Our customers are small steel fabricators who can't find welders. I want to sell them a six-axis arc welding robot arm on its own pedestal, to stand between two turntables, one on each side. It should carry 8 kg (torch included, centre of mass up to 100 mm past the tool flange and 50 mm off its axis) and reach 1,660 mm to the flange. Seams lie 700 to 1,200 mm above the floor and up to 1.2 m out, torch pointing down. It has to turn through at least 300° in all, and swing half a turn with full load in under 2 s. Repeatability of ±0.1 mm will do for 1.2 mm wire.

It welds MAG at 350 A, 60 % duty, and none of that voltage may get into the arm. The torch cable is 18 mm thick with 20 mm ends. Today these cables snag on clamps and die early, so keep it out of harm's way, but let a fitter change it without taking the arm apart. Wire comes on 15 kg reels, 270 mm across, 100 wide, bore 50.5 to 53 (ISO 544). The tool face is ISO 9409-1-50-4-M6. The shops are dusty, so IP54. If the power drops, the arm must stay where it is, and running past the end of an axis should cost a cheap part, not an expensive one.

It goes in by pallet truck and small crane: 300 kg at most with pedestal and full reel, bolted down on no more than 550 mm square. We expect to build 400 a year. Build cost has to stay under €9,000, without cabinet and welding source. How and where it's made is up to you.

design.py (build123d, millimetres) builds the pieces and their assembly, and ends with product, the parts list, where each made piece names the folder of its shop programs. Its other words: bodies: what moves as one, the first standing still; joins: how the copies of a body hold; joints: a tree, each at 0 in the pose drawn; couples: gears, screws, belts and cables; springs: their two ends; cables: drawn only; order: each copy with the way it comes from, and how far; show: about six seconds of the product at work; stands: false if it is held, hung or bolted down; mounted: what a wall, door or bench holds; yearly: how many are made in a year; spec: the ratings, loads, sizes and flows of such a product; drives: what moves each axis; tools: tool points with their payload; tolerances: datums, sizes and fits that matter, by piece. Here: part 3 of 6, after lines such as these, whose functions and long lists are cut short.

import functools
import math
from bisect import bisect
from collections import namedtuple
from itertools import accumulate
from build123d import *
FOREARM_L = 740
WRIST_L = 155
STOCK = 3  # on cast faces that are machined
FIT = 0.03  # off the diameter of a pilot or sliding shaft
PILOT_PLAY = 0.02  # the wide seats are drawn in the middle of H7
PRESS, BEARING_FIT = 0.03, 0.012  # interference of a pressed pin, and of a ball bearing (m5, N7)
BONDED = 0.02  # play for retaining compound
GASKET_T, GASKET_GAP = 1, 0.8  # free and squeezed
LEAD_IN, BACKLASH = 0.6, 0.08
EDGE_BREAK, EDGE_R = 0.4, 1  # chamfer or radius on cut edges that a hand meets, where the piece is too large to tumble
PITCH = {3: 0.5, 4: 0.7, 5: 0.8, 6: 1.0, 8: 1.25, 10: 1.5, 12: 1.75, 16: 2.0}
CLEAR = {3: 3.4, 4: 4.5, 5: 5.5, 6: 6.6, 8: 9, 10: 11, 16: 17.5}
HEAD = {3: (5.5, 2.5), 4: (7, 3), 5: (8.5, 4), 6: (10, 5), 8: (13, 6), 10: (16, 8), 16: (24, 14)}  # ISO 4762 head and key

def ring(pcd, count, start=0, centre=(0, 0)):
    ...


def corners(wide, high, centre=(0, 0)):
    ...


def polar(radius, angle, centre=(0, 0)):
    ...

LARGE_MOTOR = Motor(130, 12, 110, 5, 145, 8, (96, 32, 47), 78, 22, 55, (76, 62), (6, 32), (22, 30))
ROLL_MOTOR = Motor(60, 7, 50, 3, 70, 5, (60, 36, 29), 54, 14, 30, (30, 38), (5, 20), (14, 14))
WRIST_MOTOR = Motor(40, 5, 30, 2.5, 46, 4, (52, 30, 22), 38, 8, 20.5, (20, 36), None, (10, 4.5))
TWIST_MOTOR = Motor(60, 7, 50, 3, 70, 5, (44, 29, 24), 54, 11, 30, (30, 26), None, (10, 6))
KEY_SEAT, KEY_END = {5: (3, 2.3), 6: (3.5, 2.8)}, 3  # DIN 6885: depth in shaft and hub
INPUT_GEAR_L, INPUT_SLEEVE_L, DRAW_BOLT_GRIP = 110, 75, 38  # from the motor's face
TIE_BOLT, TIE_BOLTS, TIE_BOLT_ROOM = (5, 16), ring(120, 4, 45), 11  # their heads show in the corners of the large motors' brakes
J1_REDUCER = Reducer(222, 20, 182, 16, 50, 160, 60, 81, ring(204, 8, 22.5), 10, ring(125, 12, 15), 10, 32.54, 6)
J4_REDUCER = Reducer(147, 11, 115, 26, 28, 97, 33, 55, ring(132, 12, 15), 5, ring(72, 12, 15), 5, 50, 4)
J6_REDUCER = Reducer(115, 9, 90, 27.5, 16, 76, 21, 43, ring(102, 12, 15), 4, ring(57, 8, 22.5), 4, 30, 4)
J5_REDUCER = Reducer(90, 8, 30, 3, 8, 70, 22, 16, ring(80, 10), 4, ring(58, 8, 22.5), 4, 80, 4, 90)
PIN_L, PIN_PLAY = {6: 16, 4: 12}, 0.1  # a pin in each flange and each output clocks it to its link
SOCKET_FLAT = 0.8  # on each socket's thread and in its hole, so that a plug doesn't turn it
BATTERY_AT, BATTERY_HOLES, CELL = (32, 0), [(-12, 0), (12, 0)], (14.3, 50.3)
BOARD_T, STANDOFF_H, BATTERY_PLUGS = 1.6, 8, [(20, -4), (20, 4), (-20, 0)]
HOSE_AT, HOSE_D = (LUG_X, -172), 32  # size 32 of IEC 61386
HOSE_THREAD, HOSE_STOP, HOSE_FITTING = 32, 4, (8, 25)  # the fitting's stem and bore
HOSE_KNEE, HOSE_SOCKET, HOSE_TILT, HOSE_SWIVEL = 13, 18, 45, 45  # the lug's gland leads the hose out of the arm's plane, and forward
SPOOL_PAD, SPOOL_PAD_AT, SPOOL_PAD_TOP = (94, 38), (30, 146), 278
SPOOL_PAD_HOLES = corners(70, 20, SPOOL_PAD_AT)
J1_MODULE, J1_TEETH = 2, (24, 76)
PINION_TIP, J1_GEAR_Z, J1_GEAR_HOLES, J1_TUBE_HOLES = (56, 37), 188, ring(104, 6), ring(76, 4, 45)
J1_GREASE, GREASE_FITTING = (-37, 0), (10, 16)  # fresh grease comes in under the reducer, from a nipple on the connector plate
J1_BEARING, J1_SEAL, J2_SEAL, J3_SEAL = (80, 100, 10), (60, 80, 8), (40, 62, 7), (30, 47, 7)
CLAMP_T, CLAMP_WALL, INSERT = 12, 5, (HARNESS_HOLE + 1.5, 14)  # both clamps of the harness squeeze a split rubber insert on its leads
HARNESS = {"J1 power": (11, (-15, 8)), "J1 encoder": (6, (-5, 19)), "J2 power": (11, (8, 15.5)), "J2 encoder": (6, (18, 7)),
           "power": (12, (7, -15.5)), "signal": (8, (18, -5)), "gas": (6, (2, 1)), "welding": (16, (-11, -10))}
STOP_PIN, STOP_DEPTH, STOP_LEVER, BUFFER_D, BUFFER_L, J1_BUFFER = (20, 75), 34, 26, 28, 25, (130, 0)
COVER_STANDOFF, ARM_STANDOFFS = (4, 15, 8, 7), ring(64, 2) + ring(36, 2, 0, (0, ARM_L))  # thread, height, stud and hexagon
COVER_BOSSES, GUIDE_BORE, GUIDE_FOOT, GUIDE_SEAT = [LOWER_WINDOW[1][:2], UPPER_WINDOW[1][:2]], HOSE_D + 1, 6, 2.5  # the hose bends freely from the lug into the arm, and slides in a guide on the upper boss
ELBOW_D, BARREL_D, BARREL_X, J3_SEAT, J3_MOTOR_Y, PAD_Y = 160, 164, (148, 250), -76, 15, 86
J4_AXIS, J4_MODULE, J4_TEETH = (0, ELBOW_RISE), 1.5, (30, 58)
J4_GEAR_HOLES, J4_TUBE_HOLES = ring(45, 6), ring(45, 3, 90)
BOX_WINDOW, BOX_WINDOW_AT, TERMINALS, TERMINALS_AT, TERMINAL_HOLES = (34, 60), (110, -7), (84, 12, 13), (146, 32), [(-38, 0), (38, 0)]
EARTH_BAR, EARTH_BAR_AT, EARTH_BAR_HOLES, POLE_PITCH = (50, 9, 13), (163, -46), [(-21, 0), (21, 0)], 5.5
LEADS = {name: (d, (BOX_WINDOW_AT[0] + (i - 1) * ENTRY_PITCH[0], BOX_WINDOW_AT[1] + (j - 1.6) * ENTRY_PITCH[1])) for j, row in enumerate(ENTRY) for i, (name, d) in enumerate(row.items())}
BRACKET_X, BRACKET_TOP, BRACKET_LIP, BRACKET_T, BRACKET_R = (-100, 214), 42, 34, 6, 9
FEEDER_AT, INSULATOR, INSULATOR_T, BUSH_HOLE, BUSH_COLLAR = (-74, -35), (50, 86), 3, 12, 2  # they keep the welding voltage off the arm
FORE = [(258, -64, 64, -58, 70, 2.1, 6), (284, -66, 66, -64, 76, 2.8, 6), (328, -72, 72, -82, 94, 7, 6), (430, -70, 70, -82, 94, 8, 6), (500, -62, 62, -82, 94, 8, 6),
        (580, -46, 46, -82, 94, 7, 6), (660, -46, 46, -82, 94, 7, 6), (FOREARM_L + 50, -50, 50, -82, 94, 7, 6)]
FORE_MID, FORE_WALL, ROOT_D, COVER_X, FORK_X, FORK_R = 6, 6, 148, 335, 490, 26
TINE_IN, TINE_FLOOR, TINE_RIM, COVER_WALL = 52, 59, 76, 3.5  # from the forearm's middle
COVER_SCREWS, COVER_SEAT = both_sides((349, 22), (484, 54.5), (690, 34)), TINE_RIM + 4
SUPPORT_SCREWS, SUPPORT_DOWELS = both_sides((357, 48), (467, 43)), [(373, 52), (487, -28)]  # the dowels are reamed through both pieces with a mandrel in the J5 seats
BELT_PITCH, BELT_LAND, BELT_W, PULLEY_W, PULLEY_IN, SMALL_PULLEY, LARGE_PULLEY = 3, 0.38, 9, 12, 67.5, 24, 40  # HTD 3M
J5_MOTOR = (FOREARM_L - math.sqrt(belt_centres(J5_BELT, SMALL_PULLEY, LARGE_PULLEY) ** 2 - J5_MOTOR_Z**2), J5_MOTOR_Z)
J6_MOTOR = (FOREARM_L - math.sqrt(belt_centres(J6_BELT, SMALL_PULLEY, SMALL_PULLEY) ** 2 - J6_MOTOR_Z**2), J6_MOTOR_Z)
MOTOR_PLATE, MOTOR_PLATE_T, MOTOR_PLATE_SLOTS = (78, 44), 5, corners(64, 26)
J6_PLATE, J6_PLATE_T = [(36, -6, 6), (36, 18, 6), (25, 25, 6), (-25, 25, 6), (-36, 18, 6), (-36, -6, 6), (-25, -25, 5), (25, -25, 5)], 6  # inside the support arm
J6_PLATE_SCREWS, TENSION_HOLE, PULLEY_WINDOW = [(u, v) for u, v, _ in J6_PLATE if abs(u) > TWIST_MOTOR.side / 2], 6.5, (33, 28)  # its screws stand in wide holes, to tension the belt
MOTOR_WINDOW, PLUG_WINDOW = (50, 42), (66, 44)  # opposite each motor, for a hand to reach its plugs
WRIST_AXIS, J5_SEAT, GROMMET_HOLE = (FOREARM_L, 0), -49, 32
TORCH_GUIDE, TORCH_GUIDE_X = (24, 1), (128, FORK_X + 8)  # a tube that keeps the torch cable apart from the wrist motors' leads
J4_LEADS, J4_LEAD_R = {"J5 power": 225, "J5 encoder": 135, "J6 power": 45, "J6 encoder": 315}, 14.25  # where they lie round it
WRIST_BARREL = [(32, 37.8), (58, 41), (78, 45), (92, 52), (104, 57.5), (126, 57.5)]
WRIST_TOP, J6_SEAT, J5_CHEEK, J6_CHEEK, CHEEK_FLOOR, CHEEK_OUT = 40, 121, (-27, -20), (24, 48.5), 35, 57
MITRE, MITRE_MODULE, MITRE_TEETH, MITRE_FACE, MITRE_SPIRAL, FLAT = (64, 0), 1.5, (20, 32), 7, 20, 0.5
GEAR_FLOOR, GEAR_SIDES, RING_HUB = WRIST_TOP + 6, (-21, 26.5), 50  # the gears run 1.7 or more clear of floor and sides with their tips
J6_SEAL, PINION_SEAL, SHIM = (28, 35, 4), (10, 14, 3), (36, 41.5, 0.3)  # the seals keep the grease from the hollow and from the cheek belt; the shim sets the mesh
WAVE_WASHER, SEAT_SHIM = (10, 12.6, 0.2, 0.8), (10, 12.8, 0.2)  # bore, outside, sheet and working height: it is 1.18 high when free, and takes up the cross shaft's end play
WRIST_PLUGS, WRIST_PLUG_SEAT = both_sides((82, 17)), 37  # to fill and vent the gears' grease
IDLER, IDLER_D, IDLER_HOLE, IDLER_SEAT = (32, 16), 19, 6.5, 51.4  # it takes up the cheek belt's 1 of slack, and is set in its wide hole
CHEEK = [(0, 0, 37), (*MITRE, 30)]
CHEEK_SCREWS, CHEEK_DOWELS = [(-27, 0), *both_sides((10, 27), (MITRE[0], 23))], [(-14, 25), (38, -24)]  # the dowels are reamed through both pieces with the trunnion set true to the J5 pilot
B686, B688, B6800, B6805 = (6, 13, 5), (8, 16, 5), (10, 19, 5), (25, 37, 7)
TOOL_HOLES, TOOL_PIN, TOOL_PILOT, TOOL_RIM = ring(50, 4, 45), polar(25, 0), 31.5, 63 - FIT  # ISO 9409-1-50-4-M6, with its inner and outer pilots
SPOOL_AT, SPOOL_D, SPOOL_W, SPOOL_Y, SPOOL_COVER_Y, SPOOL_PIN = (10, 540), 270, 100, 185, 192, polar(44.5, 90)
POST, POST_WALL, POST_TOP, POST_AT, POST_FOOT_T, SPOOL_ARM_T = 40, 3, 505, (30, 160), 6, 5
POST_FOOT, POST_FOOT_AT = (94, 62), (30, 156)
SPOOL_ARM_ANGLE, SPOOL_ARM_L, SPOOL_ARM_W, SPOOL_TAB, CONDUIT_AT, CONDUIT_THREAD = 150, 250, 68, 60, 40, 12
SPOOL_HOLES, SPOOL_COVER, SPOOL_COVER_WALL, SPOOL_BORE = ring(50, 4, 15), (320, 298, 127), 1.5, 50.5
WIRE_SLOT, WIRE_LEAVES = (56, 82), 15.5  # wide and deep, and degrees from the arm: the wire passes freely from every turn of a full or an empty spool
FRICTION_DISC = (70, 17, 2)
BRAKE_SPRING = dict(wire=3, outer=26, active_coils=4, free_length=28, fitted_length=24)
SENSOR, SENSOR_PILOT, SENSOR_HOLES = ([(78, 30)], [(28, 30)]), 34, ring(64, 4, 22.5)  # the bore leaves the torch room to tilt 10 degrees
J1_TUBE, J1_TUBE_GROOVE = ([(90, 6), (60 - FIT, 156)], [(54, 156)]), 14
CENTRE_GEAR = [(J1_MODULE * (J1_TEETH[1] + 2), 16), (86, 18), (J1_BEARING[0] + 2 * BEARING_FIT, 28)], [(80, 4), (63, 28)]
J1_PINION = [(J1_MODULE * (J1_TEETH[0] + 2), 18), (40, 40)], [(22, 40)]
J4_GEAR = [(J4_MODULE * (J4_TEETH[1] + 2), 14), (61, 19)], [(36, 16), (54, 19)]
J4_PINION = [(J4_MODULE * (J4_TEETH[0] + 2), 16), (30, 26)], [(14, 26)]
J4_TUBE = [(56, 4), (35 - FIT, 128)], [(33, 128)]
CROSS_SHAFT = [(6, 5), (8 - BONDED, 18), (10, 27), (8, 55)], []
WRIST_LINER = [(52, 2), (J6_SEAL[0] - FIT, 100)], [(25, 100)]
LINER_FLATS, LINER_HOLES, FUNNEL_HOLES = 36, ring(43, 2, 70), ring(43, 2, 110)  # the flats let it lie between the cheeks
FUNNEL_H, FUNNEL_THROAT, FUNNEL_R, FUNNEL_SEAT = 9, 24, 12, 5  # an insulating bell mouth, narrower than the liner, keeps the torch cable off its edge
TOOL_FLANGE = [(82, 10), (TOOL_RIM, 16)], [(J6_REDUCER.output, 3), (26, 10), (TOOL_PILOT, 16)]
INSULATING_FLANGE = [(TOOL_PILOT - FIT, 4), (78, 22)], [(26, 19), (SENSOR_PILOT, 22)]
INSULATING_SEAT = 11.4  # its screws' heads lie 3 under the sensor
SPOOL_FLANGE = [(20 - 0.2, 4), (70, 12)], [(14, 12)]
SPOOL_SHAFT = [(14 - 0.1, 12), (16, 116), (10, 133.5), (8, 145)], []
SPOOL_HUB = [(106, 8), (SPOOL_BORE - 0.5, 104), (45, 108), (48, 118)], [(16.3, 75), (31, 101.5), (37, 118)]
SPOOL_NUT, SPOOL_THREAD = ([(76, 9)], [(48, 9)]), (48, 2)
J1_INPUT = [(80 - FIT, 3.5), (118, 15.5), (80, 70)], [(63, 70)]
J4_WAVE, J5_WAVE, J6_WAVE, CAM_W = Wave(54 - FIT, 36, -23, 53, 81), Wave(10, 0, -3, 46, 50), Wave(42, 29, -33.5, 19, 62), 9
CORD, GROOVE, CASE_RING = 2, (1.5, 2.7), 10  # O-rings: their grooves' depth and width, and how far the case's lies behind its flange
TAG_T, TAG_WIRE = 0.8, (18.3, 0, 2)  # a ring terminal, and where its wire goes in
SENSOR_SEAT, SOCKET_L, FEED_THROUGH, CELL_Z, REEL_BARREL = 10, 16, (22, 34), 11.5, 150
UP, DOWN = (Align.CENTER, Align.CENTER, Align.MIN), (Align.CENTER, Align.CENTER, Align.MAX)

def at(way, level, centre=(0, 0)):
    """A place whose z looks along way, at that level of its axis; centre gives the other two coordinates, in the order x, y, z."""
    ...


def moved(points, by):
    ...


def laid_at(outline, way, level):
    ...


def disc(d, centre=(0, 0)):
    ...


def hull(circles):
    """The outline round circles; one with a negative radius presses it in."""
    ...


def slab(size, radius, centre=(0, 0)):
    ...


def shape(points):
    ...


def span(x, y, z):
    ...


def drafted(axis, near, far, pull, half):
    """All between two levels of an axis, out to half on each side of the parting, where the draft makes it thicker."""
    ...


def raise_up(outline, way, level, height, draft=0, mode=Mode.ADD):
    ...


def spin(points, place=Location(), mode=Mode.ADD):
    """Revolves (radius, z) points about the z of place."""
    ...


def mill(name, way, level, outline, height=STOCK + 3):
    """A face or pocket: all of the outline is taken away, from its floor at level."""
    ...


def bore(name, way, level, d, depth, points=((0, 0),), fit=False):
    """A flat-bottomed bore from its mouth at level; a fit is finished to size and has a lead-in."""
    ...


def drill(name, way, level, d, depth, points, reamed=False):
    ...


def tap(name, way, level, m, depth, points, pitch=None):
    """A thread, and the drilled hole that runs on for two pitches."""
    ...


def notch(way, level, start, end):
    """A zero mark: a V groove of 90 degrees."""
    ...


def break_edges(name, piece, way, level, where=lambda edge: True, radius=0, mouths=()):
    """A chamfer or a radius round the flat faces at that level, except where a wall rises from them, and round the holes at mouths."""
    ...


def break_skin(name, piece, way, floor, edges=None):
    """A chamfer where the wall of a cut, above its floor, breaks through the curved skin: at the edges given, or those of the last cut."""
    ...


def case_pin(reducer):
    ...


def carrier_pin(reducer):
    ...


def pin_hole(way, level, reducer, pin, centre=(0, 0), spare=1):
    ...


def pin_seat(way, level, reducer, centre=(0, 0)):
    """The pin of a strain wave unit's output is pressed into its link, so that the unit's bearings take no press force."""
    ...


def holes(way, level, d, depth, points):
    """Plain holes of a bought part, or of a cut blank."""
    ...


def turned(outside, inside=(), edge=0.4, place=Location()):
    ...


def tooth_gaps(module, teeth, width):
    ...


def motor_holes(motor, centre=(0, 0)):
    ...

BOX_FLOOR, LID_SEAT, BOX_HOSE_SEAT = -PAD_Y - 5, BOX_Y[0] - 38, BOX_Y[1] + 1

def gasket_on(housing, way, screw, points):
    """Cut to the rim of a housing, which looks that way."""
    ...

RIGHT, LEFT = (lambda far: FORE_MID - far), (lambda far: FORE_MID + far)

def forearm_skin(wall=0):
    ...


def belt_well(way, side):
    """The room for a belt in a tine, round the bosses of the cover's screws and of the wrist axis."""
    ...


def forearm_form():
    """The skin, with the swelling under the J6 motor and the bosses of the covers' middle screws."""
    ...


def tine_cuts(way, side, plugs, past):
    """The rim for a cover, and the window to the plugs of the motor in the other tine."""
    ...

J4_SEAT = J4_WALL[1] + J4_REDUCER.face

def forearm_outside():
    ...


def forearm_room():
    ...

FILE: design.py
def make_forearm():
    with BuildPart() as fore:
        add(forearm_outside())
        add(forearm_room(), mode=Mode.SUBTRACT)
        mill("root face", "-X", J4_SEAT, disc(ROOT_D + 20))
        bore("J4 pilot", "-X", J4_SEAT, J4_REDUCER.body + PILOT_PLAY, J4_REDUCER.back + 1, fit=True)
        tap("J4 screws", "-X", J4_SEAT, 5, 12, J4_REDUCER.holes)
        pin_hole("-X", J4_SEAT, J4_REDUCER, case_pin)
        mill("support face", "+Y", LEFT(TINE_IN), slab((190, 180), 12, (COVER_X + 95, 0)), 40)
        break_skin("step behind the support arm", fore, "+Y", LEFT(TINE_IN))
        break_edges("edge of the support face", fore, "+Y", LEFT(TINE_IN))
        tap("support screws", "+Y", LEFT(TINE_IN), 6, 15, SUPPORT_SCREWS)
        drill("support dowels", "+Y", LEFT(TINE_IN), 6 - PRESS, 10, SUPPORT_DOWELS, reamed=True)
        bore("J5 pilot", "+Y", RIGHT(TINE_IN), J5_REDUCER.output, RIGHT(TINE_IN) - J5_SEAT, [WRIST_AXIS], fit=True)
        bore("J5 input bearing", "+Y", J5_SEAT, B6800[1] - BEARING_FIT, B6800[2], [WRIST_AXIS], fit=True)
        drill("J5 shaft", "+Y", J5_SEAT - B6800[2], 16, 5, [WRIST_AXIS])
        pin_seat("+Y", J5_SEAT, J5_REDUCER, WRIST_AXIS)
        notch("+Y", ROOT_D / 2, (BARREL_X[1] + 2, 0), (BARREL_X[1] + 9, 0))
        drill("J5 screws", "+Y", J5_SEAT, CLEAR[4], 10, moved(J5_REDUCER.taps, WRIST_AXIS))
        tine_cuts("-Y", RIGHT, (J6_MOTOR[0] - 17, J6_MOTOR[1] + 17), 4)
        mill("motor seat", "-Y", RIGHT(TINE_FLOOR), slab((MOTOR_PLATE[0] + 7, MOTOR_PLATE[1] + 2), 5, J5_MOTOR), 4)
        mill("motor window", "-Y", RIGHT(TINE_IN - 4), slab(MOTOR_WINDOW, 5, J5_MOTOR), 12)
        tap("motor plate", "-Y", RIGHT(TINE_FLOOR), 4, 9, moved(MOTOR_PLATE_SLOTS, J5_MOTOR))
        mill("screw seat", "-Y", J5_SEAT - 7, disc(74, WRIST_AXIS), 4)
        break_skin("step behind the cover", fore, "-Y", RIGHT(TINE_RIM), fore.edges().filter_by_position(Axis.X, COVER_X - 0.01, COVER_X + 0.01).filter_by(GeomType.BSPLINE))
    return fore.part


def slice_of_forearm(near, far):
    """The left side of the forearm between two distances from its middle, with draft on the rear end."""
    ends = [(COVER_X + 1, LEFT(near)), (900, LEFT(near)), (900, LEFT(far)), (COVER_X + 1 + (far - near) / 30, LEFT(far))]
    return forearm_form() & Solid.extrude(laid_at(shape(ends), "+Z", -100), (0, 0, 200))


@functools.cache
def support_casting():
    with BuildPart() as support:
        add(slice_of_forearm(TINE_IN - STOCK, TINE_RIM + STOCK))
        add(belt_well("+Y", LEFT), mode=Mode.SUBTRACT)
    return support.part


def make_support_arm():
    with BuildPart() as support:
        add(support_casting())
        mill("inner face", "-Y", LEFT(TINE_IN), slab((520, 200), 20, (COVER_X + 230, 0)))
        break_edges("edge of the inner face", support, "-Y", LEFT(TINE_IN), radius=EDGE_R)
        bore("wrist bearing", "-Y", LEFT(TINE_IN), B6805[1], B6805[2], [WRIST_AXIS], fit=True)
        bore("bearing relief", "-Y", LEFT(TINE_IN) + B6805[2], 32, 7, [WRIST_AXIS])
        drill("screws", "-Y", LEFT(TINE_IN), CLEAR[6], 10, SUPPORT_SCREWS)
        drill("dowels", "-Y", LEFT(TINE_IN), 6, 10, SUPPORT_DOWELS, reamed=True)
        drill("motor plate", "-Y", LEFT(TINE_IN), TENSION_HOLE, 9, moved(J6_PLATE_SCREWS, J6_MOTOR))
        notch("-Y", LEFT(TINE_IN), (FORE[-1][0] - 7, 0), (FORE[-1][0] + 4, 0))
        tine_cuts("+Y", LEFT, (J5_MOTOR[0] - 13, J5_MOTOR[1] / 2), 0.5)
        mill("washer seat", "+Y", LEFT(TINE_FLOOR), slab((88, 38), 5, (J6_MOTOR[0], J6_MOTOR[1] + 6)), 4)
        mill("pulley window", "+Y", LEFT(TINE_IN - 0.5), slab(PULLEY_WINDOW, 9, J6_MOTOR), 12)
        bore("screw heads", "+Y", LEFT(TINE_FLOOR + 4), 12, 4, SUPPORT_SCREWS)
    return support.part


def cover_outside():
    return slice_of_forearm(TINE_RIM - 2, 100)


@functools.cache
def cover_room():
    with BuildPart() as room:
        add(forearm_skin(COVER_WALL) & span((COVER_X + 6, 900), (LEFT(TINE_RIM - 6), 200), (-100, 100)))
        for centre in COVER_SCREWS:
            raise_up(disc(15, centre), "-Y", LEFT(TINE_RIM + 14), 22, draft=2, mode=Mode.SUBTRACT)
    return room.part


def make_forearm_cover():
    with BuildPart() as cover:
        add(cover_outside())
        add(cover_room(), mode=Mode.SUBTRACT)
        mill("joint", "-Y", LEFT(TINE_RIM + GASKET_GAP), slab((520, 200), 20, (COVER_X + 230, 0)))
        bore("screw heads", "+Y", LEFT(TINE_RIM + 13), 8, TINE_RIM + 13 - COVER_SEAT, COVER_SCREWS)
        break_skin("mouths of the screw heads", cover, "+Y", LEFT(COVER_SEAT))
        drill("screws", "+Y", LEFT(COVER_SEAT), CLEAR[4], 6, COVER_SCREWS)
    return cover.part


def make_cover_gasket():
    return gasket_on(make_support_arm(), "+Y", 4, COVER_SCREWS)


def make_motor_plate():
    with BuildPart() as plate:
        with BuildSketch():
            RectangleRounded(*MOTOR_PLATE, 5)
            Circle(WRIST_MOTOR.pilot / 2 + 0.1, mode=Mode.SUBTRACT)
            with Locations(*MOTOR_PLATE_SLOTS):  # to tension the belt
                SlotOverall(CLEAR[4] + 3, CLEAR[4], mode=Mode.SUBTRACT)
        extrude(amount=MOTOR_PLATE_T)
        tap("motor", "+Z", MOTOR_PLATE_T, 4, MOTOR_PLATE_T + 2, motor_holes(WRIST_MOTOR))
    return plate.part


def make_j6_motor_plate():
    with BuildPart() as plate:
        raise_up(hull(J6_PLATE), "+Z", 0, J6_PLATE_T)
        holes("+Z", J6_PLATE_T, TWIST_MOTOR.pilot + 0.2, J6_PLATE_T, [(0, 0)])
        tap("motor", "+Z", J6_PLATE_T, 5, J6_PLATE_T + 2, motor_holes(TWIST_MOTOR))
        tap("tension screws", "+Z", J6_PLATE_T, 4, J6_PLATE_T + 2, J6_PLATE_SCREWS)
    return plate.part


# ---------------------------------------------------------------- wrist


J6_FLOOR, PINION_BEARING_Y = J6_SEAT - J6_REDUCER.back - 1, CHEEK_FLOOR - B688[2]


@functools.cache
def wrist_outside():
    with BuildPart() as wrist:
        spin([(0, WRIST_BARREL[0][0]), *[(r, x) for x, r in WRIST_BARREL], (0, WRIST_BARREL[-1][0])], at("+X", 0))
        add(drafted("X", WRIST_BARREL[0][0] + 2, J6_SEAT + 1.5, "Z", 59), mode=Mode.INTERSECT)
        for outline, near, far in ((disc(92), J5_CHEEK[0] - 1.8, J5_CHEEK[1]), (hull(CHEEK), J6_CHEEK[0], J6_CHEEK[1] + 1.8)):
            add(Solid.extrude(laid_at(outline, "+Y", near - 2), (0, far - near + 4, 0)) & drafted("Y", near, far, "Z", 48))
    return wrist.part


@functools.cache
def wrist_room():
    with BuildPart() as room:
        raise_up(slab((41, 56), 10, (sum(GEAR_SIDES) / 2, 0)), "+X", GEAR_FLOOR + STOCK, 60)
        raise_up(disc(J6_REDUCER.body - 2 * STOCK), "+X", J6_FLOOR + STOCK, 80)
    return room.part


def make_wrist_housing():
    with BuildPart() as wrist:
        add(wrist_outside())
        add(wrist_room(), mode=Mode.SUBTRACT)
        mill("end face", "+X", J6_SEAT, disc(134))
        bore("J6 pilot", "+X", J6_SEAT, J6_REDUCER.body, J6_SEAT - J6_FLOOR, fit=True)
        mill("gear room", "+X", GEAR_FLOOR, slab((GEAR_SIDES[1] - GEAR_SIDES[0], 62), 11, (sum(GEAR_SIDES) / 2, 0)), J6_FLOOR - GEAR_FLOOR + 1)
        bore("grease room", "+X", J6_FLOOR, 64, 16)
        bore("ring gear room", "+X", J6_FLOOR - 16, 52, 4)
        tap("J6 screws", "+X", J6_SEAT, J6_REDUCER.screw, 12, J6_REDUCER.holes)
        pin_hole("+X", J6_SEAT, J6_REDUCER, case_pin)
        notch("+Y", WRIST_BARREL[-1][1], (J6_SEAT - 8, 0), (J6_SEAT + 2, 0))
        mill("top", "-X", WRIST_TOP, slab((LINER_FLATS + 4, 120), 11, (1.5, 0)), 9)
        bore("liner", "-X", WRIST_TOP, J6_SEAL[0], GEAR_FLOOR - WRIST_TOP + 1, fit=True)
        tap("liner screws", "-X", WRIST_TOP, 3, 7, LINER_HOLES + FUNNEL_HOLES)
        mill("J5 face", "-Y", J5_CHEEK[0], disc(95), 16)
        bore("J5 pilot", "-Y", J5_CHEEK[0], J5_REDUCER.body, J5_REDUCER.back + 0.5, fit=True)
        tap("J5 screws", "-Y", J5_CHEEK[0], 4, 10, J5_REDUCER.holes[1:])
        pin_hole("-Y", J5_CHEEK[0], J5_REDUCER, case_pin, spare=4)
        mill("cheek face", "+Y", J6_CHEEK[1], hull([(u, v, r + 1) for u, v, r in CHEEK]))
        mill("belt room", "+Y", CHEEK_FLOOR, hull([(u, v, 15.5) for u, v, _ in CHEEK]), J6_CHEEK[1] - CHEEK_FLOOR)
        bore("idler room", "+Y", J6_CHEEK[1], IDLER_D + 5, J6_CHEEK[1] - CHEEK_FLOOR + 1, [IDLER])
        bore("cross shaft bearing", "+Y", CHEEK_FLOOR, B686[1], B686[2] + WAVE_WASHER[3] + SEAT_SHIM[2], fit=True)  # its ring slides
        bore("mitre shaft bearing", "+Y", CHEEK_FLOOR, B688[1] + BONDED, B688[2], [MITRE], fit=True)
        bore("mitre shaft seal", "+Y", PINION_BEARING_Y, PINION_SEAL[1], PINION_BEARING_Y - GEAR_SIDES[1] + STOCK + 1, [MITRE], fit=True)
        tap("cover screws", "+Y", J6_CHEEK[1], 4, 9, CHEEK_SCREWS)
        drill("cover dowels", "+Y", J6_CHEEK[1], 4 - PRESS, 7, CHEEK_DOWELS, reamed=True)
        bore("plug seats", "+Z", WRIST_PLUG_SEAT + 13, 18, 13, WRIST_PLUGS)
        tap("grease plugs", "+Z", WRIST_PLUG_SEAT, 10, 15, WRIST_PLUGS, pitch=1)
    return wrist.part


TRUNNION = [(28, 1), (B6805[0] + BEARING_FIT, 1 + B6805[2])]


def make_cheek_cover():
    with BuildPart() as cover:
        raise_up(hull(CHEEK), "+Y", J6_CHEEK[1], CHEEK_OUT - J6_CHEEK[1])
        raise_up(disc(TRUNNION[0][0]), "+Y", CHEEK_OUT, TRUNNION[0][1])
        raise_up(disc(TRUNNION[1][0]), "+Y", CHEEK_OUT, TRUNNION[1][1])
        chamfer(cover.edges().group_by(Axis.Y)[-1], LEAD_IN)
        bore("cross shaft bearing", "-Y", J6_CHEEK[1], B688[1] - BEARING_FIT, CHEEK_OUT + B688[2] - J6_CHEEK[1], fit=True)
        drill("cross shaft", "-Y", CHEEK_OUT + B688[2], 13, 4, [(0, 0)])
        bore("mitre shaft bearing", "-Y", J6_CHEEK[1], B686[1] - BEARING_FIT, B686[2], [MITRE], fit=True)
        bore("bearing relief", "-Y", J6_CHEEK[1] + B686[2], 10, 1, [MITRE])
        drill("screws", "-Y", J6_CHEEK[1], CLEAR[4], 10, CHEEK_SCREWS)
        drill("dowels", "-Y", J6_CHEEK[1], 4, 10, CHEEK_DOWELS, reamed=True)
        bore("screw heads", "+Y", CHEEK_OUT, 8, 4.5, CHEEK_SCREWS)
        bore("idler washer", "+Y", CHEEK_OUT, 15, CHEEK_OUT - IDLER_SEAT, [IDLER])
        drill("idler screw", "-Y", J6_CHEEK[1], IDLER_HOLE, 10, [IDLER])
        notch("+Y", CHEEK_OUT, (FORE[-1][0] - FOREARM_L + 1, 0), (FORE[-1][0] - FOREARM_L + 9, 0))
    return cover.part


# ---------------------------------------------------------------- gears, tubes and shafts


def flat(d, start, end):
    """Takes a flat off a shaft along z, on its +x side."""
    add(span((d / 2 - FLAT, d), (-d, d), (start, end)), mode=Mode.SUBTRACT)


def make_j1_tube():
    with BuildPart() as tube:
        turned(*J1_TUBE, edge=0.8)
        raise_up(disc(J1_SEAL[0]) - disc(J1_SEAL[0] - 2 * GROOVE[0]), "+Z", J1_TUBE_GROOVE - GROOVE[1] / 2, GROOVE[1], mode=Mode.SUBTRACT)
        drill("screws", "-Z", 0, CLEAR[5], J1_TUBE[0][0][1] + 0.5, J1_TUBE_HOLES)
        drill("grease fitting", "-Z", 0, GREASE_FITTING[0] + 1, J1_TUBE[0][0][1] + 0.5, [J1_GREASE])
    return tube.part


def make_j4_tube():
    with BuildPart() as tube:
        turned(*J4_TUBE)
        drill("screws", "-Z", 0, CLEAR[4], J4_TUBE[0][0][1] + 0.5, J4_TUBE_HOLES)
    return tube.part


def make_torch_guide():
    d, wall = TORCH_GUIDE
    with BuildPart() as tube:
        raise_up(disc(d) - disc(d - 2 * wall), "+Z", 0, TORCH_GUIDE_X[1] - TORCH_GUIDE_X[0])
    return tube.part


def make_centre_gear():
    width = CENTRE_GEAR[0][0][1]
    with BuildPart() as gear:
        turned(*CENTRE_GEAR)
        tooth_gaps(J1_MODULE, J1_TEETH[1], width)
        bore("screw heads", "+Z", width, 10, 6, J1_GEAR_HOLES)
        drill("screws", "+Z", width - 6, CLEAR[5], width - 5, J1_GEAR_HOLES)
    return gear.part


def make_j4_gear():
    with BuildPart() as gear:
        turned(*J4_GEAR)
        tooth_gaps(J4_MODULE, J4_TEETH[1], J4_GEAR[0][0][1])
        drill("screws", "-Z", 0, CLEAR[4], J4_GEAR[1][0][1] + 0.5, J4_GEAR_HOLES)
    return gear.part

def set_screw_place(steps):
    return (steps[0][0][1] + steps[0][1][1]) / 2


def pinion(steps, module, teeth, motor):
    """A pinion with a keyway, and a set screw of the key's width that bears on the key."""
    key, (hub, length) = motor.key[0], steps[0][1]
    with BuildPart() as gear:
        turned(*steps)
        tooth_gaps(module, teeth, steps[0][0][1])
        add(span((0, motor.shaft / 2 + KEY_SEAT[key][1]), (-key / 2, key / 2), (0, length)), mode=Mode.SUBTRACT)
        tap("set screw", "+X", hub / 2, key, (hub - motor.shaft) / 2, [(0, set_screw_place(steps))])
    return gear.part


def make_j1_pinion():
    return pinion(J1_PINION, J1_MODULE, J1_TEETH[0], LARGE_MOTOR)


def make_j4_pinion():
    return pinion(J4_PINION, J4_MODULE, J4_TEETH[0], ROLL_MOTOR)


CROSS_SHAFT_Y = CHEEK_FLOOR - B686[2]
CROSS_SHAFT_FLAT = LEFT(PULLEY_IN) - CROSS_SHAFT_Y - 1  # it ends under the spacer, so that the pulley seats on that


def make_cross_shaft():
    length = CROSS_SHAFT[0][-1][1]
    with BuildPart() as shaft:
        turned(*CROSS_SHAFT, edge=0.3)
        for start, end in ((CROSS_SHAFT[0][0][1] - 4, CROSS_SHAFT[0][1][1]), (CROSS_SHAFT_FLAT, length + 6)):
            mill("flat", "+X", B688[0] / 2 - FLAT, slab((40, end - start), 6, (0, (start + end) / 2)))
        tap("pulley screw", "+Z", length, 4, 10, [(0, 0)])
    return shaft.part


def liner_flats(height):
    for side in (1, -1):
        mill("flat", "-Z", height + 0.5, slab((30, 70), 8, (side * (LINER_FLATS / 2 + 15), 0)), height + 1)


def make_wrist_liner():
    flange = WRIST_LINER[0][0][1]
    with BuildPart() as liner:
        turned(*WRIST_LINER)
        liner_flats(flange)
        drill("screws", "-Z", 0, CLEAR[3], flange + 0.5, LINER_HOLES + FUNNEL_HOLES)
    return liner.part


FUNNEL_MOUTH = FUNNEL_THROAT / 2 + FUNNEL_R - math.sqrt(FUNNEL_R**2 - FUNNEL_H**2)


def make_cable_funnel():
    rim, throat = WRIST_LINER[0][0][0] / 2, FUNNEL_THROAT / 2
    with BuildPart() as funnel:
        with BuildSketch(Plane.XZ):
            with BuildLine():
                Polyline((FUNNEL_MOUTH, 0), (rim, 0), (rim, FUNNEL_H), (throat, FUNNEL_H))
                RadiusArc((throat, FUNNEL_H), (FUNNEL_MOUTH, 0), -FUNNEL_R)
            make_face()
        revolve(axis=Axis.Z)
        liner_flats(FUNNEL_H)
        drill("liner screw heads", "-Z", 0, 6.5, FUNNEL_H + 0.5, LINER_HOLES)
        bore("screw heads", "-Z", 0, 6.5, FUNNEL_SEAT, FUNNEL_HOLES)
        drill("screws", "-Z", FUNNEL_SEAT, CLEAR[3], FUNNEL_H - FUNNEL_SEAT + 0.3, FUNNEL_HOLES)
    return funnel.part


TOOL_FLANGE_X, TOOL_FLANGE_SEAT = WRIST_L - TOOL_FLANGE[0][-1][1], 6


def make_tool_flange():
    (_, shoulder), (_, face) = TOOL_FLANGE[0]
    with BuildPart() as flange:
        turned(*TOOL_FLANGE, edge=LEAD_IN)
        for u, v in J6_REDUCER.taps:  # the screws' heads reach past the outer pilot, and lie below it
            mill("head slot", "+Z", shoulder, hull([(u, v, 4.5), (1.2 * u, 1.2 * v, 4.5)]), face - shoulder + 1)
        bore("screw heads", "+Z", shoulder, 8, shoulder - TOOL_FLANGE_SEAT, J6_REDUCER.taps)
        drill("screws", "+Z", TOOL_FLANGE_SEAT, CLEAR[4], TOOL_FLANGE_SEAT - TOOL_FLANGE[1][0][1] + 0.5, J6_REDUCER.taps)
        tap("tool screws", "+Z", face, 6, 15, TOOL_HOLES)
        drill("tool pin", "+Z", face, 6, 6, [TOOL_PIN], reamed=True)
        notch("-Z", 0, (TOOL_FLANGE[0][0][0] / 2 - 4, 0), (TOOL_FLANGE[0][0][0] / 2 + 3, 0))
        pin_seat("-Z", TOOL_FLANGE[1][0][1], J6_REDUCER)
    return flange.part


def make_insulating_flange():
    """Keeps the welding voltage off the arm: the tool flange's screws and the sensor's hold it apart, and neither reach the other's metal."""
    (_, spigot), (_, face) = INSULATING_FLANGE[0]
    with BuildPart() as flange:
        turned(*INSULATING_FLANGE, edge=LEAD_IN)
        bore("screw heads", "+Z", face, 12.5, face - INSULATING_SEAT, TOOL_HOLES)
        drill("screws", "+Z", INSULATING_SEAT, CLEAR[6], INSULATING_SEAT - spigot + 1, TOOL_HOLES)
        tap("sensor screws", "+Z", face, 5, 11.5, SENSOR_HOLES)
        drill("tool pin", "-Z", spigot, 6 - PRESS, 6.5, [TOOL_PIN], reamed=True)
    return flange.part


# ---------------------------------------------------------------- spool holder

POST_Z = SPOOL_PAD_TOP + POST_FOOT_T
POST_LAP = polar(90, SPOOL_ARM_ANGLE + 77)  # where the arm lies on the post


def make_post_foot():
    with BuildPart() as foot:
        raise_up(slab(POST_FOOT, 4, POST_FOOT_AT), "+Z", 0, POST_FOOT_T)
        holes("+Z", POST_FOOT_T, CLEAR[8], POST_FOOT_T, SPOOL_PAD_HOLES)
    return foot.part


def make_spool_post():
    with BuildPart() as post:
        with BuildSketch():
            RectangleRounded(POST, POST, 2 * POST_WALL)
            RectangleRounded(POST - 2 * POST_WALL, POST - 2 * POST_WALL, POST_WALL, mode=Mode.SUBTRACT)
        extrude(amount=POST_TOP - POST_Z)
    return post.part


@functools.cache
def bent_spool_arm():
    t, half, bend = SPOOL_ARM_T, SPOOL_ARM_W / 2, SPOOL_ARM_L - 2 * SPOOL_ARM_T
    with BuildPart() as arm:
        raise_up(hull([(0, 0, 50), (*POST_LAP, 26)]), "+Z", 0, t)
        add(span((0, bend), (-half, half), (0, t)))
        with BuildSketch(Plane.XZ):  # the tab for the wire conduit
            with Locations((bend, 2 * t)):
                Circle(2 * t)
                Circle(t, mode=Mode.SUBTRACT)
                Rectangle(4 * t, 4 * t, align=(Align.MIN, Align.MAX), mode=Mode.INTERSECT)
            with Locations((bend + t, 2 * t)):
                Rectangle(t, SPOOL_TAB - 2 * t, align=(Align.MIN, Align.MIN))
        extrude(amount=half, both=True)
        holes("+Z", t, 20, t, [(0, 0)])
        holes("+Z", t, CLEAR[6], t, SPOOL_HOLES)
        holes("+X", SPOOL_ARM_L, CONDUIT_THREAD + 0.4, t, [(0, CONDUIT_AT)])
    return arm.part


def make_spool_arm():
    short_of_the_bend = lambda edge: edge.center().X < SPOOL_ARM_L - 3 * SPOOL_ARM_T
    with BuildPart() as arm:
        add(bent_spool_arm())
        break_edges("edge of the back", arm, "-Z", 0, short_of_the_bend)
        break_edges("edge of the face", arm, "+Z", SPOOL_ARM_T, short_of_the_bend)
        break_edges("edges of the tab", arm, "+Z", SPOOL_TAB, lambda edge: edge.length > SPOOL_TAB)
    return arm.part


def make_spool_flange():
    with BuildPart() as flange:
        turned(*SPOOL_FLANGE)
        tap("screws", "-Z", SPOOL_FLANGE[0][0][1], 6, 10, SPOOL_HOLES)
    return flange.part


def make_spool_shaft():
    with BuildPart() as shaft:
        turned(*SPOOL_SHAFT, edge=0.3)
    return shaft.part


def make_friction_disc():
    outer, inner, t = FRICTION_DISC
    with BuildPart() as friction:
        raise_up(disc(outer) - disc(inner), "+Z", 0, t)
    return friction.part


def make_spool_hub():
    with BuildPart() as hub:
        turned(*SPOOL_HUB)
        drill("drive pin", "+Z", SPOOL_HUB[0][0][1], CLEAR[6], SPOOL_HUB[0][0][1] + 1, [SPOOL_PIN])
    return hub.part


def make_spool_nut():
    with BuildPart() as nut:
        turned(*SPOOL_NUT, edge=1)
    return nut.part


def make_brake_spring():
    with BuildPart() as spring:
        raise_up(disc(BRAKE_SPRING["outer"]) - disc(BRAKE_SPRING["outer"] - 2 * BRAKE_SPRING["wire"]), "+Z", 0, BRAKE_SPRING["fitted_length"])
    return spring.part


def spool_cover_form(wall=0):
    """The outside of the cover, or what lies that far within it."""
    rim, top, depth = SPOOL_COVER
    slope = (rim - top) / 2 / depth
    with BuildPart() as form:
        Cone(rim / 2 - wall, top / 2 - wall + slope * wall, depth - wall, align=UP)
        fillet(form.edges().group_by(Axis.Z)[-1], 16 - wall)
    return form.part


def make_spool_cover():
    with BuildPart() as cover:
        add(spool_cover_form())
        add(spool_cover_form(SPOOL_COVER_WALL), mode=Mode.SUBTRACT)
        drill("shaft", "+Z", SPOOL_COVER[2], 8.5, 4, [(0, 0)])
        mill("wire slot", "-Z", WIRE_SLOT[1], slab((60, WIRE_SLOT[0]), 11, (SPOOL_COVER[0] / 2, 0)), WIRE_SLOT[1] + 1)
    return cover.part


# ---------------------------------------------------------------- standard parts


def hexagon(across, level, height, mode=Mode.ADD):
    raise_up(shape(ring(across / math.cos(math.radians(30)), 6)), "+Z", level, height, mode=mode)


@functools.cache
def make_cap_screw(m, length):
    head, key = HEAD[m]
    with BuildPart() as screw:
        spin([(0, -length), (0.39 * m, -length), (m / 2, 0.12 * m - length), (m / 2, 0), (head / 2, 0), (head / 2, 0.9 * m), (0.45 * head, m), (0, m)])
        hexagon(key, 0.45 * m, m, Mode.SUBTRACT)
    return screw.part


def make_button_screw(m, length):
    head = [(0.5, 0), (0.95, 0), (0.95, 0.08), (0.87, 0.22), (0.4, 0.55), (0, 0.55)]
    with BuildPart() as screw:
        spin([(0, -length), (0.39 * m, -length), (m / 2, 0.12 * m - length), *[(r * m, z * m) for r, z in head]])
        hexagon(HEAD[m][1] - 0.5, 0.2 * m, m, Mode.SUBTRACT)
    return screw.part


def make_set_screw(m, length):
    with BuildPart() as screw:
        spin([(0, -length), (0.39 * m, -length), (m / 2, 0.12 * m - length), (m / 2, 0), (0, 0)])
        hexagon(m / 2, -0.39 * length, length, Mode.SUBTRACT)
    return screw.part


def make_earth_bolt():
    with BuildPart() as bolt:
        spin([(0, -16), (5.4, -16), (6, -15.4), (6, 0), (0, 0)])
        hexagon(18, 0, 7.5)
    return bolt.part


def make_washer(inner, outer, t):
    with BuildPart() as washer:
        raise_up(disc(outer) - disc(inner), "+Z", 0, t)
    return washer.part


def make_wave_washer():
    inner, outer, t, height = WAVE_WASHER
    rise = lambda angle: (height - t) / 2 * (1 + math.cos(math.radians(3 * angle)))
    rims = [Edge.make_spline([(*polar(d / 2, a), rise(a)) for a in range(0, 360, 10)], periodic=True) for d in (inner, outer)]
    with BuildPart() as washer:
        extrude(Face.make_surface_from_curves(*rims), t, (0, 0, 1))
    return washer.part


def make_lock_nut(m):
    across, metal, height = {6: (10, 5.2, 7), 10: (16, 8.4, 11.4)}[m]
    with BuildPart() as nut:
        hexagon(across, 0, metal)
        spin([(0, metal), (0.47 * across, metal), (0.4 * across, height), (0, height)])
        holes("+Z", height, m, height, [(0, 0)])
    return nut.part


def make_earth_tag():
    with BuildPart() as tag:
        raise_up(hull([(0, 0, 4.25), (7, 0, 1.7)]) - disc(4.3), "+Z", 0, TAG_T)
        raise_up(disc(4.9, TAG_WIRE[1:]) - disc(3, TAG_WIRE[1:]), "-X", TAG_WIRE[0], 10.5)
    return tag.part


def make_insulating_bush():
    with BuildPart() as bush:
        turned([(BUSH_HOLE - 0.4, BRACKET_T - 0.5), (18, BRACKET_T - 0.5 + BUSH_COLLAR)], [(8.4, BRACKET_T - 0.5 + BUSH_COLLAR)], edge=0.2, place=Pos(0, 0, 0.5 - BRACKET_T))
    return bush.part


def make_cover_nut():
    with BuildPart() as nut:
        turned([(30, 6)], [(8, 6)], edge=0.6)
    return nut.part


def make_dowel(d, length):
    with BuildPart() as pin:
        turned([(d, length)], edge=d / 10)
    return pin.part


def make_key(motor):
    with BuildPart() as key:
        with BuildSketch(Plane.YZ.offset(motor.shaft / 2 - KEY_SEAT[motor.key[0]][0])):
            with Locations((0, motor.shaft_l - KEY_END - motor.key[1] / 2)):
                SlotOverall(motor.key[1], motor.key[0], rotation=90)
        extrude(amount=motor.key[0])
    return key.part


def make_bearing_ring(size, outer):
    d, across, width = size
    split = d + 0.32 * (across - d)
    with BuildPart() as race:
        turned([(across if outer else split, width)], [(split + 0.4 if outer else d, width)], edge=0.2)
    return race.part


def make_shaft_seal(size):
    """DIN 3760 A: the air side on z = 0."""
    r, room, w = size[0] / 2, (size[1] - size[0]) / 2, size[2]
    case = [(0.93, 0), (1, 0.1), (1, 0.9), (0.93, 1), (0.76, 1), (0.72, 0.95), (0.72, 0.28)]
    lip = [(0.3, 0.28), (0.25, 0.42), (0.3, 0.56), (0.4, 0.62), (0.36, 0.88), (0.3, 0.95), (0.23, 0.95), (0, 0.72), (0.2, 0.28), (0.22, 0)]
    with BuildPart() as seal:
        spin([(r + a * room, b * w) for a, b in case] + [(r + a * w, b * w) for a, b in lip])
    return seal.part


def make_o_ring(inner):
    with BuildPart() as seal:
        Torus((inner + CORD) / 2, CORD / 2)
    return seal.part


def make_v_ring(shaft):
    """Its lip bears on the face z = 0."""
    with BuildPart() as seal:
        spin([(shaft / 2 + r, z) for r, z in ((-0.5, 2), (1.2, 2), (4.2, -0.2), (4.8, 0.4), (2.2, 2.6), (4, 3), (3.6, 6), (-0.5, 6))])
    return seal.part


def make_grease_plug():
    with BuildPart() as plug:
        spin([(0, -8), (4.3, -8), (5, -7.3), (5, -1.5), (4.2, -1.5), (4.2, 0), (7, 0), (7, 2.5), (6.5, 3), (0, 3)])
        hexagon(5, -2, 5, Mode.SUBTRACT)
    return plug.part


def make_grease_fitting():
    d, length = GREASE_FITTING
    with BuildPart() as fitting:
        turned([(6, 6), (d, 6 + length)], [(3, 10), (6.1, 6 + length)], edge=0.3, place=Pos(0, 0, -6))
    return fitting.part


def make_buffer():
    with BuildPart() as buffer:
        turned([(BUFFER_D, BUFFER_L)], [(STOP_PIN[0] - 0.4, BUFFER_L)], edge=0.6)
    return buffer.part


def make_grommet(hole, cable, wall):
    with BuildPart() as grommet:
        turned([(hole + 2, 2), (hole, wall + 2), (hole + 7, wall + 5)], [(cable + 0.4, wall + 5)], edge=0.5, place=Pos(0, 0, -wall - 2))
    return grommet.part


def make_window_grommet():
    wall = 1 - PAD_Y - BOX_FLOOR
    with BuildPart() as grommet:
        raise_up(slab(BOX_WINDOW, 11, BOX_WINDOW_AT), "-Y", 0, wall)
        raise_up(slab([s + 4 for s in BOX_WINDOW], 13, BOX_WINDOW_AT), "+Y", 0, 2)
        raise_up(slab([s + 2 for s in BOX_WINDOW], 12, BOX_WINDOW_AT), "-Y", -wall, 2, draft=20)
        for d, place in LEADS.values():
            holes("+Y", 2, d, wall + 4, [place])
    return grommet.part


def make_harness_grommet():
    with BuildPart() as grommet:
        turned([INSERT], edge=0.5, place=Pos(0, 0, -INSERT[1] / 2))
        for d, place in HARNESS.values():
            holes("+Z", INSERT[1] / 2, d, INSERT[1], [place])
    return grommet.part


def make_lead_grommet():
    mouth = J4_TUBE[1][0][0]
    with BuildPart() as grommet:
        turned([(mouth + 4, 3), (mouth + 0.4, 15)], [(TORCH_GUIDE[0] - 0.4, 15)], edge=0.3, place=Pos(0, 0, -3))
        for name, angle in J4_LEADS.items():
            holes("-Z", -3, LEADS[name][0], 15, [polar(J4_LEAD_R, angle)])
    return grommet.part


def hose_knee():
    return Pos(0, 0, HOSE_KNEE) * Rot(HOSE_TILT, 0, 0)


def make_angle_hose_fitting():
    (stem, clear), outer = HOSE_FITTING, HOSE_D + 6
    with BuildPart() as fitting:
        turned([(HOSE_THREAD, stem), (HOSE_THREAD + 2, stem + HOSE_KNEE)], edge=1, place=Pos(0, 0, -stem))
        hexagon(HOSE_THREAD + 9, 0, 6)
        with Locations(Pos(0, 0, HOSE_KNEE)):
            Sphere(outer / 2 - 1)
        turned([(outer, HOSE_SOCKET)], edge=1, place=hose_knee())
        holes("+Z", HOSE_KNEE + 4, clear, stem + HOSE_KNEE + 4, [(0, 0)])
        spin([(0, -4), (clear / 2 + 0.5, -4), (clear / 2 + 0.5, HOSE_STOP), (HOSE_D / 2 + 0.2, HOSE_STOP), (HOSE_D / 2 + 0.2, HOSE_SOCKET), (0, HOSE_SOCKET)], hose_knee(), Mode.SUBTRACT)
    return fitting.part


def make_hose_guide():
    """An open ring along y, on a foot."""
    centre = (0, GUIDE_FOOT + GUIDE_BORE / 2)
    with BuildPart() as guide:
        raise_up(disc(GUIDE_BORE + 5, centre), "+Y", -8, 16)
        raise_up(slab((20, 16), 2), "+Z", 0, GUIDE_FOOT + 3)
        holes("+Y", 8, GUIDE_BORE, 16, [centre])
        add(span((-12, 12), (-8, 8), (centre[1], 60)), mode=Mode.SUBTRACT)
        holes("+Z", centre[1], 10.5, centre[1] - GUIDE_SEAT, [(0, 0)])
        holes("+Z", GUIDE_SEAT, CLEAR[5], GUIDE_SEAT, [(0, 0)])
    return guide.part


def make_terminal_block(size, screws, poles, rows):
    """The wires go in from above."""
    length, width, height = size
    with BuildPart() as block:
        raise_up(slab((length, width), 1), "+Z", 0, 3)
        raise_up(slab((length - 15, width), 1), "+Z", 0, height)
        holes("+Z", 3, CLEAR[3], 3, screws)
        holes("+Z", height, 3.5, 5, [(POLE_PITCH * (k - (poles - 1) / 2), y) for k in range(poles) for y in rows])
    return block.part


def make_standoff():
    with BuildPart() as standoff:
        hexagon(5.5, 0, STANDOFF_H)
        spin([(0, -4), (1.2, -4), (1.5, -3.7), (1.5, 0), (0, 0)])
        holes("+Z", STANDOFF_H, 3, 6, [(0, 0)])
    return standoff.part


def make_cover_standoff():
    m, height, stud, across = COVER_STANDOFF
    relief = 1.5 * PITCH[m]
    with BuildPart() as standoff:
        Cylinder(0.59 * across, height, align=UP)
        chamfer(standoff.edges().filter_by(GeomType.CIRCLE), 0.08 * across)
        with BuildSketch():
            RegularPolygon(across / 2, 6, major_radius=False, rotation=30)
        extrude(amount=height, mode=Mode.INTERSECT)
        holes("+Z", height, m, 2 * m, [(0, 0)])
        Cylinder(m / 2 - 0.65 * PITCH[m], relief, align=DOWN)
        with Locations((0, 0, -relief)):
            Cylinder(m / 2, stud - relief, align=DOWN)
        chamfer(standoff.edges().group_by(Axis.Z)[0], 0.6 * PITCH[m])
    return standoff.part


def make_socket(thread):
    """A keyed round bulkhead socket or coupling, with its thread through the panel."""
    with BuildPart() as socket:
        turned([(thread, SOCKET_L), (thread + 8, SOCKET_L + 3), (thread + 1, SOCKET_L + 18)], place=Pos(0, 0, -SOCKET_L))
        add(span((thread / 2 - SOCKET_FLAT, thread), (-thread, thread), (-SOCKET_L, 0)), mode=Mode.SUBTRACT)
        holes("+Z", 18, thread - 4, 12, [(0, 0)])
        add(span((thread / 2 - 3.5, thread / 2 - 1), (-1, 1), (6, 17)))
    return socket.part


def make_panel_nut(thread):
    with BuildPart() as nut:
        hexagon(thread + 5, 0, 4)
        holes("+Z", 4, thread, 4, [(0, 0)])
    return nut.part


def make_feed_through():
    with BuildPart() as plug:
        turned([(20, FEED_THROUGH[0]), (26, sum(FEED_THROUGH))], edge=1, place=Pos(0, 0, -FEED_THROUGH[0]))
        hexagon(27, 0, 6)
    return plug.part


def make_cell_holder():
    d, length = CELL
    with BuildPart() as holder:
        raise_up(slab((length + 6, d + 2.4), 1.5), "+Z", 0, CELL_Z + 2.3)
        add(span((-length / 2, length / 2), (-d / 2, d / 2), (2, 20)), mode=Mode.SUBTRACT)
        holes("+Z", 2, CLEAR[3], 2, BATTERY_HOLES)
        for x in (-3, 3):  # a cradle and clips for the cell
            add(span((x - 1.5, x + 1.5), (-d / 2, d / 2), (2, CELL_Z + 2.3)))
        holes("+X", length / 2, d, length, [(0, CELL_Z)])
    return holder.part


def make_cell():
    d, length = CELL
    with BuildPart() as cell:
        turned([(d, length - 1.2), (5.1, length)])
    return cell.part


# ---------------------------------------------------------------- motors and reducers: the shaft points along z from the flange's seat


def motor_section(motor, less=0, deeper=0):
    relief = motor.side / math.sqrt(2) - motor.pcd / 2 + HEAD[motor.screw][0] / 2 + 1 + deeper
    return slab((motor.side - less,) * 2, 2) - [disc(2 * relief, p) for p in corners(motor.side, motor.side)]


def plug_outlet(motor, encoder):
    """Where the lead leaves a plug, along y."""
    (d, height), (stator, brake, cap) = motor.plug, motor.lengths
    return (motor.cap if encoder else motor.side) / 2 + 0.65 * height, d, -stator - (brake + cap / 2 if encoder else brake / 2)


def angle_plug(motor, encoder):
    (d, height), (x, y, z) = motor.plug, plug_outlet(motor, encoder)
    raise_up(disc(0.9 * d, (0, z)), "+X", x - 0.65 * height - d / 5, 0.3 * height + d / 5)
    raise_up(slab((1.5 * d, d), d / 5, (d / 4, z)), "+X", x - 0.35 * height, 0.7 * height)


def rotor_span(motor):
    return -(motor.lengths[0] + motor.rotor[1]) / 2, -(motor.lengths[0] - motor.rotor[1]) / 2


def make_motor_stator(motor):
    length, shield = motor.lengths[0], 2 * motor.thick
    with BuildPart() as stator:
        raise_up(slab((motor.side, motor.side), motor.side / 16), "-Z", 0, motor.thick)
        raise_up(motor_section(motor), "-Z", 0, shield)
        raise_up(motor_section(motor, motor.side / 40), "-Z", 0, length)
        turned([(motor.pilot - FIT, motor.spigot + 1)], place=Pos(0, 0, -1))
        holes("+Z", 0, CLEAR[motor.screw], motor.thick, motor_holes(motor))
        holes("+Z", motor.spigot, motor.shaft + 0.1, length + motor.spigot, [(0, 0)])
        holes("+Z", rotor_span(motor)[1] + 1, motor.rotor[0] + 1, motor.rotor[1] + 2, [(0, 0)])
        if motor is LARGE_MOTOR:
            holes("-Z", -length, *TIE_BOLT, TIE_BOLTS)
    return stator.part


def make_motor_rotor(motor):
    (stator, brake, cap), r, (rear, front) = motor.lengths, motor.shaft / 2, rotor_span(motor)
    with BuildPart() as rotor:
        spin([(0, -stator - brake - cap / 2), (r, -stator - brake - cap / 2), (r, motor.shaft_l - 0.5), (r - 0.5, motor.shaft_l), (0, motor.shaft_l)])
        raise_up(disc(motor.rotor[0]), "+Z", rear, front - rear)
        raise_up(disc(0.7 * motor.side), "-Z", -stator - 3, 3)  # brake disc
        raise_up(disc(0.7 * motor.cap), "-Z", -stator - brake - 4, 1)  # code disc
        if motor.key:
            add(make_key(motor), mode=Mode.SUBTRACT)
        else:
            flat(motor.shaft, motor.spigot + 0.5, motor.shaft_l)
        holes("+Z", motor.shaft_l, *end_thread(motor), [(0, 0)])
    return rotor.part


def end_thread(motor):
    return (6, 14) if motor.shaft > 14 else (3, 8)


def make_motor_brake(motor):
    stator, brake, _ = motor.lengths
    with BuildPart() as housing:
        raise_up(motor_section(motor, deeper=TIE_BOLT_ROOM if motor is LARGE_MOTOR else 0), "-Z", -stator, brake)
        angle_plug(motor, False)
        holes("+Z", -stator, 0.7 * motor.side + 2, 6.2, [(0, 0)])
        holes("+Z", -stator, motor.shaft + 0.1, brake, [(0, 0)])
    return housing.part


def make_motor_encoder(motor):
    start, length = sum(motor.lengths[:2]), motor.lengths[2]
    with BuildPart() as encoder:
        raise_up(disc(motor.cap), "-Z", -start, length)
        fillet(encoder.edges().group_by(Axis.Z)[0], motor.cap / 14)
        angle_plug(motor, True)
        holes("+Z", -start, 0.7 * motor.cap + 2, length / 2 + 1, [(0, 0)])
    return encoder.part


def tap_depth(reducer):
    return 2 * reducer.thread + 2


def o_rings(reducer):
    """Bores of the rings on the case's pilot and in the carrier's face."""
    return reducer.body - 2 * GROOVE[0], reducer.bore + 10


def make_reducer_case(reducer, cycloidal=False):
    """The flanged part: pin ring and main bearing, or flexspline and crossed roller ring."""
    with BuildPart() as case:
        turned([(reducer.body - FIT, reducer.back), (reducer.flange, reducer.back + reducer.thick)], place=Pos(0, 0, -reducer.back))
        if reducer.nose > reducer.thick:
            raise_up(disc(reducer.body - FIT), "+Z", 0, reducer.nose)
        holes("+Z", reducer.thick, CLEAR[reducer.screw], reducer.thick, reducer.holes)
        holes("+Z", reducer.nose, reducer.bore, reducer.nose + reducer.back, [(0, 0)])
        holes("+Z", reducer.nose, reducer.output + 0.2, reducer.nose - carrier_start(reducer, cycloidal) + 0.2, [(0, 0)])
        holes("-Z", 0, reducer.pin - PRESS, PIN_L[reducer.pin] / 2, [case_pin(reducer)])
        if reducer is J5_REDUCER:
            holes("-Z", -reducer.back, B6800[1] - BEARING_FIT, B6800[2], [(0, 0)])
        if cycloidal:
            raise_up(disc(reducer.body) - disc(o_rings(reducer)[0]), "+Z", -CASE_RING - GROOVE[1] / 2, GROOVE[1], mode=Mode.SUBTRACT)
    return case.part


def carrier_start(reducer, cycloidal):
    return -reducer.back if cycloidal else reducer.thick / 2 - (reducer.body > reducer.output) * reducer.back / 2


def make_reducer_carrier(reducer, wave=None):
    """The tapped part: carrier with the cranks and discs, or circular spline round a wave generator."""
    start = carrier_start(reducer, not wave)
    with BuildPart() as carrier:
        turned([(reducer.output - FIT, reducer.face - start)], [(reducer.bore, reducer.face - start)], place=Pos(0, 0, start))
        holes("+Z", reducer.face, reducer.thread, tap_depth(reducer), reducer.taps)
        play, spare = (PIN_PLAY, 1) if wave else (-PRESS, 0)
        holes("+Z", reducer.face, reducer.pin + play, PIN_L[reducer.pin] / 2 + spare, [carrier_pin(reducer)])
        if wave:
            holes("-Z", start, wave.cam + 0.4, CAM_W + 0.2, [(0, 0)])
        else:
            middle = o_rings(reducer)[1] + CORD
            raise_up(disc(middle + GROOVE[1]) - disc(middle - GROOVE[1]), "-Z", reducer.face, GROOVE[0], mode=Mode.SUBTRACT)
        if reducer is J1_REDUCER:
            holes("-Z", start, J1_INPUT[0][1][0] + 2, 9, [(0, 0)])
    return carrier.part


def make_j1_input():
    with BuildPart() as sleeve:
        turned(*J1_INPUT)
        holes("-Z", J1_INPUT[0][0][1], 5, 11, J1_GEAR_HOLES)
    return sleeve.part


def make_input_gear(motor, seal):
    """Lies as on its motor's shaft."""
    start, key = motor.spigot + 1, motor.key[0]
    with BuildPart() as gear:
        turned([(seal[0], INPUT_SLEEVE_L - start), (motor.shaft, INPUT_GEAR_L - start)], edge=1, place=Pos(0, 0, start))
        holes("+Z", motor.shaft_l, motor.shaft + FIT, motor.shaft_l, [(0, 0)])
        add(span((0, motor.shaft / 2 + KEY_SEAT[key][1]), (-key / 2, key / 2), (0, motor.shaft_l)), mode=Mode.SUBTRACT)
        holes("+Z", INPUT_GEAR_L, CLEAR[6], INPUT_GEAR_L, [(0, 0)])
        holes("+Z", INPUT_GEAR_L, 11, INPUT_GEAR_L - motor.shaft_l - DRAW_BOLT_GRIP, [(0, 0)])
    return gear.part
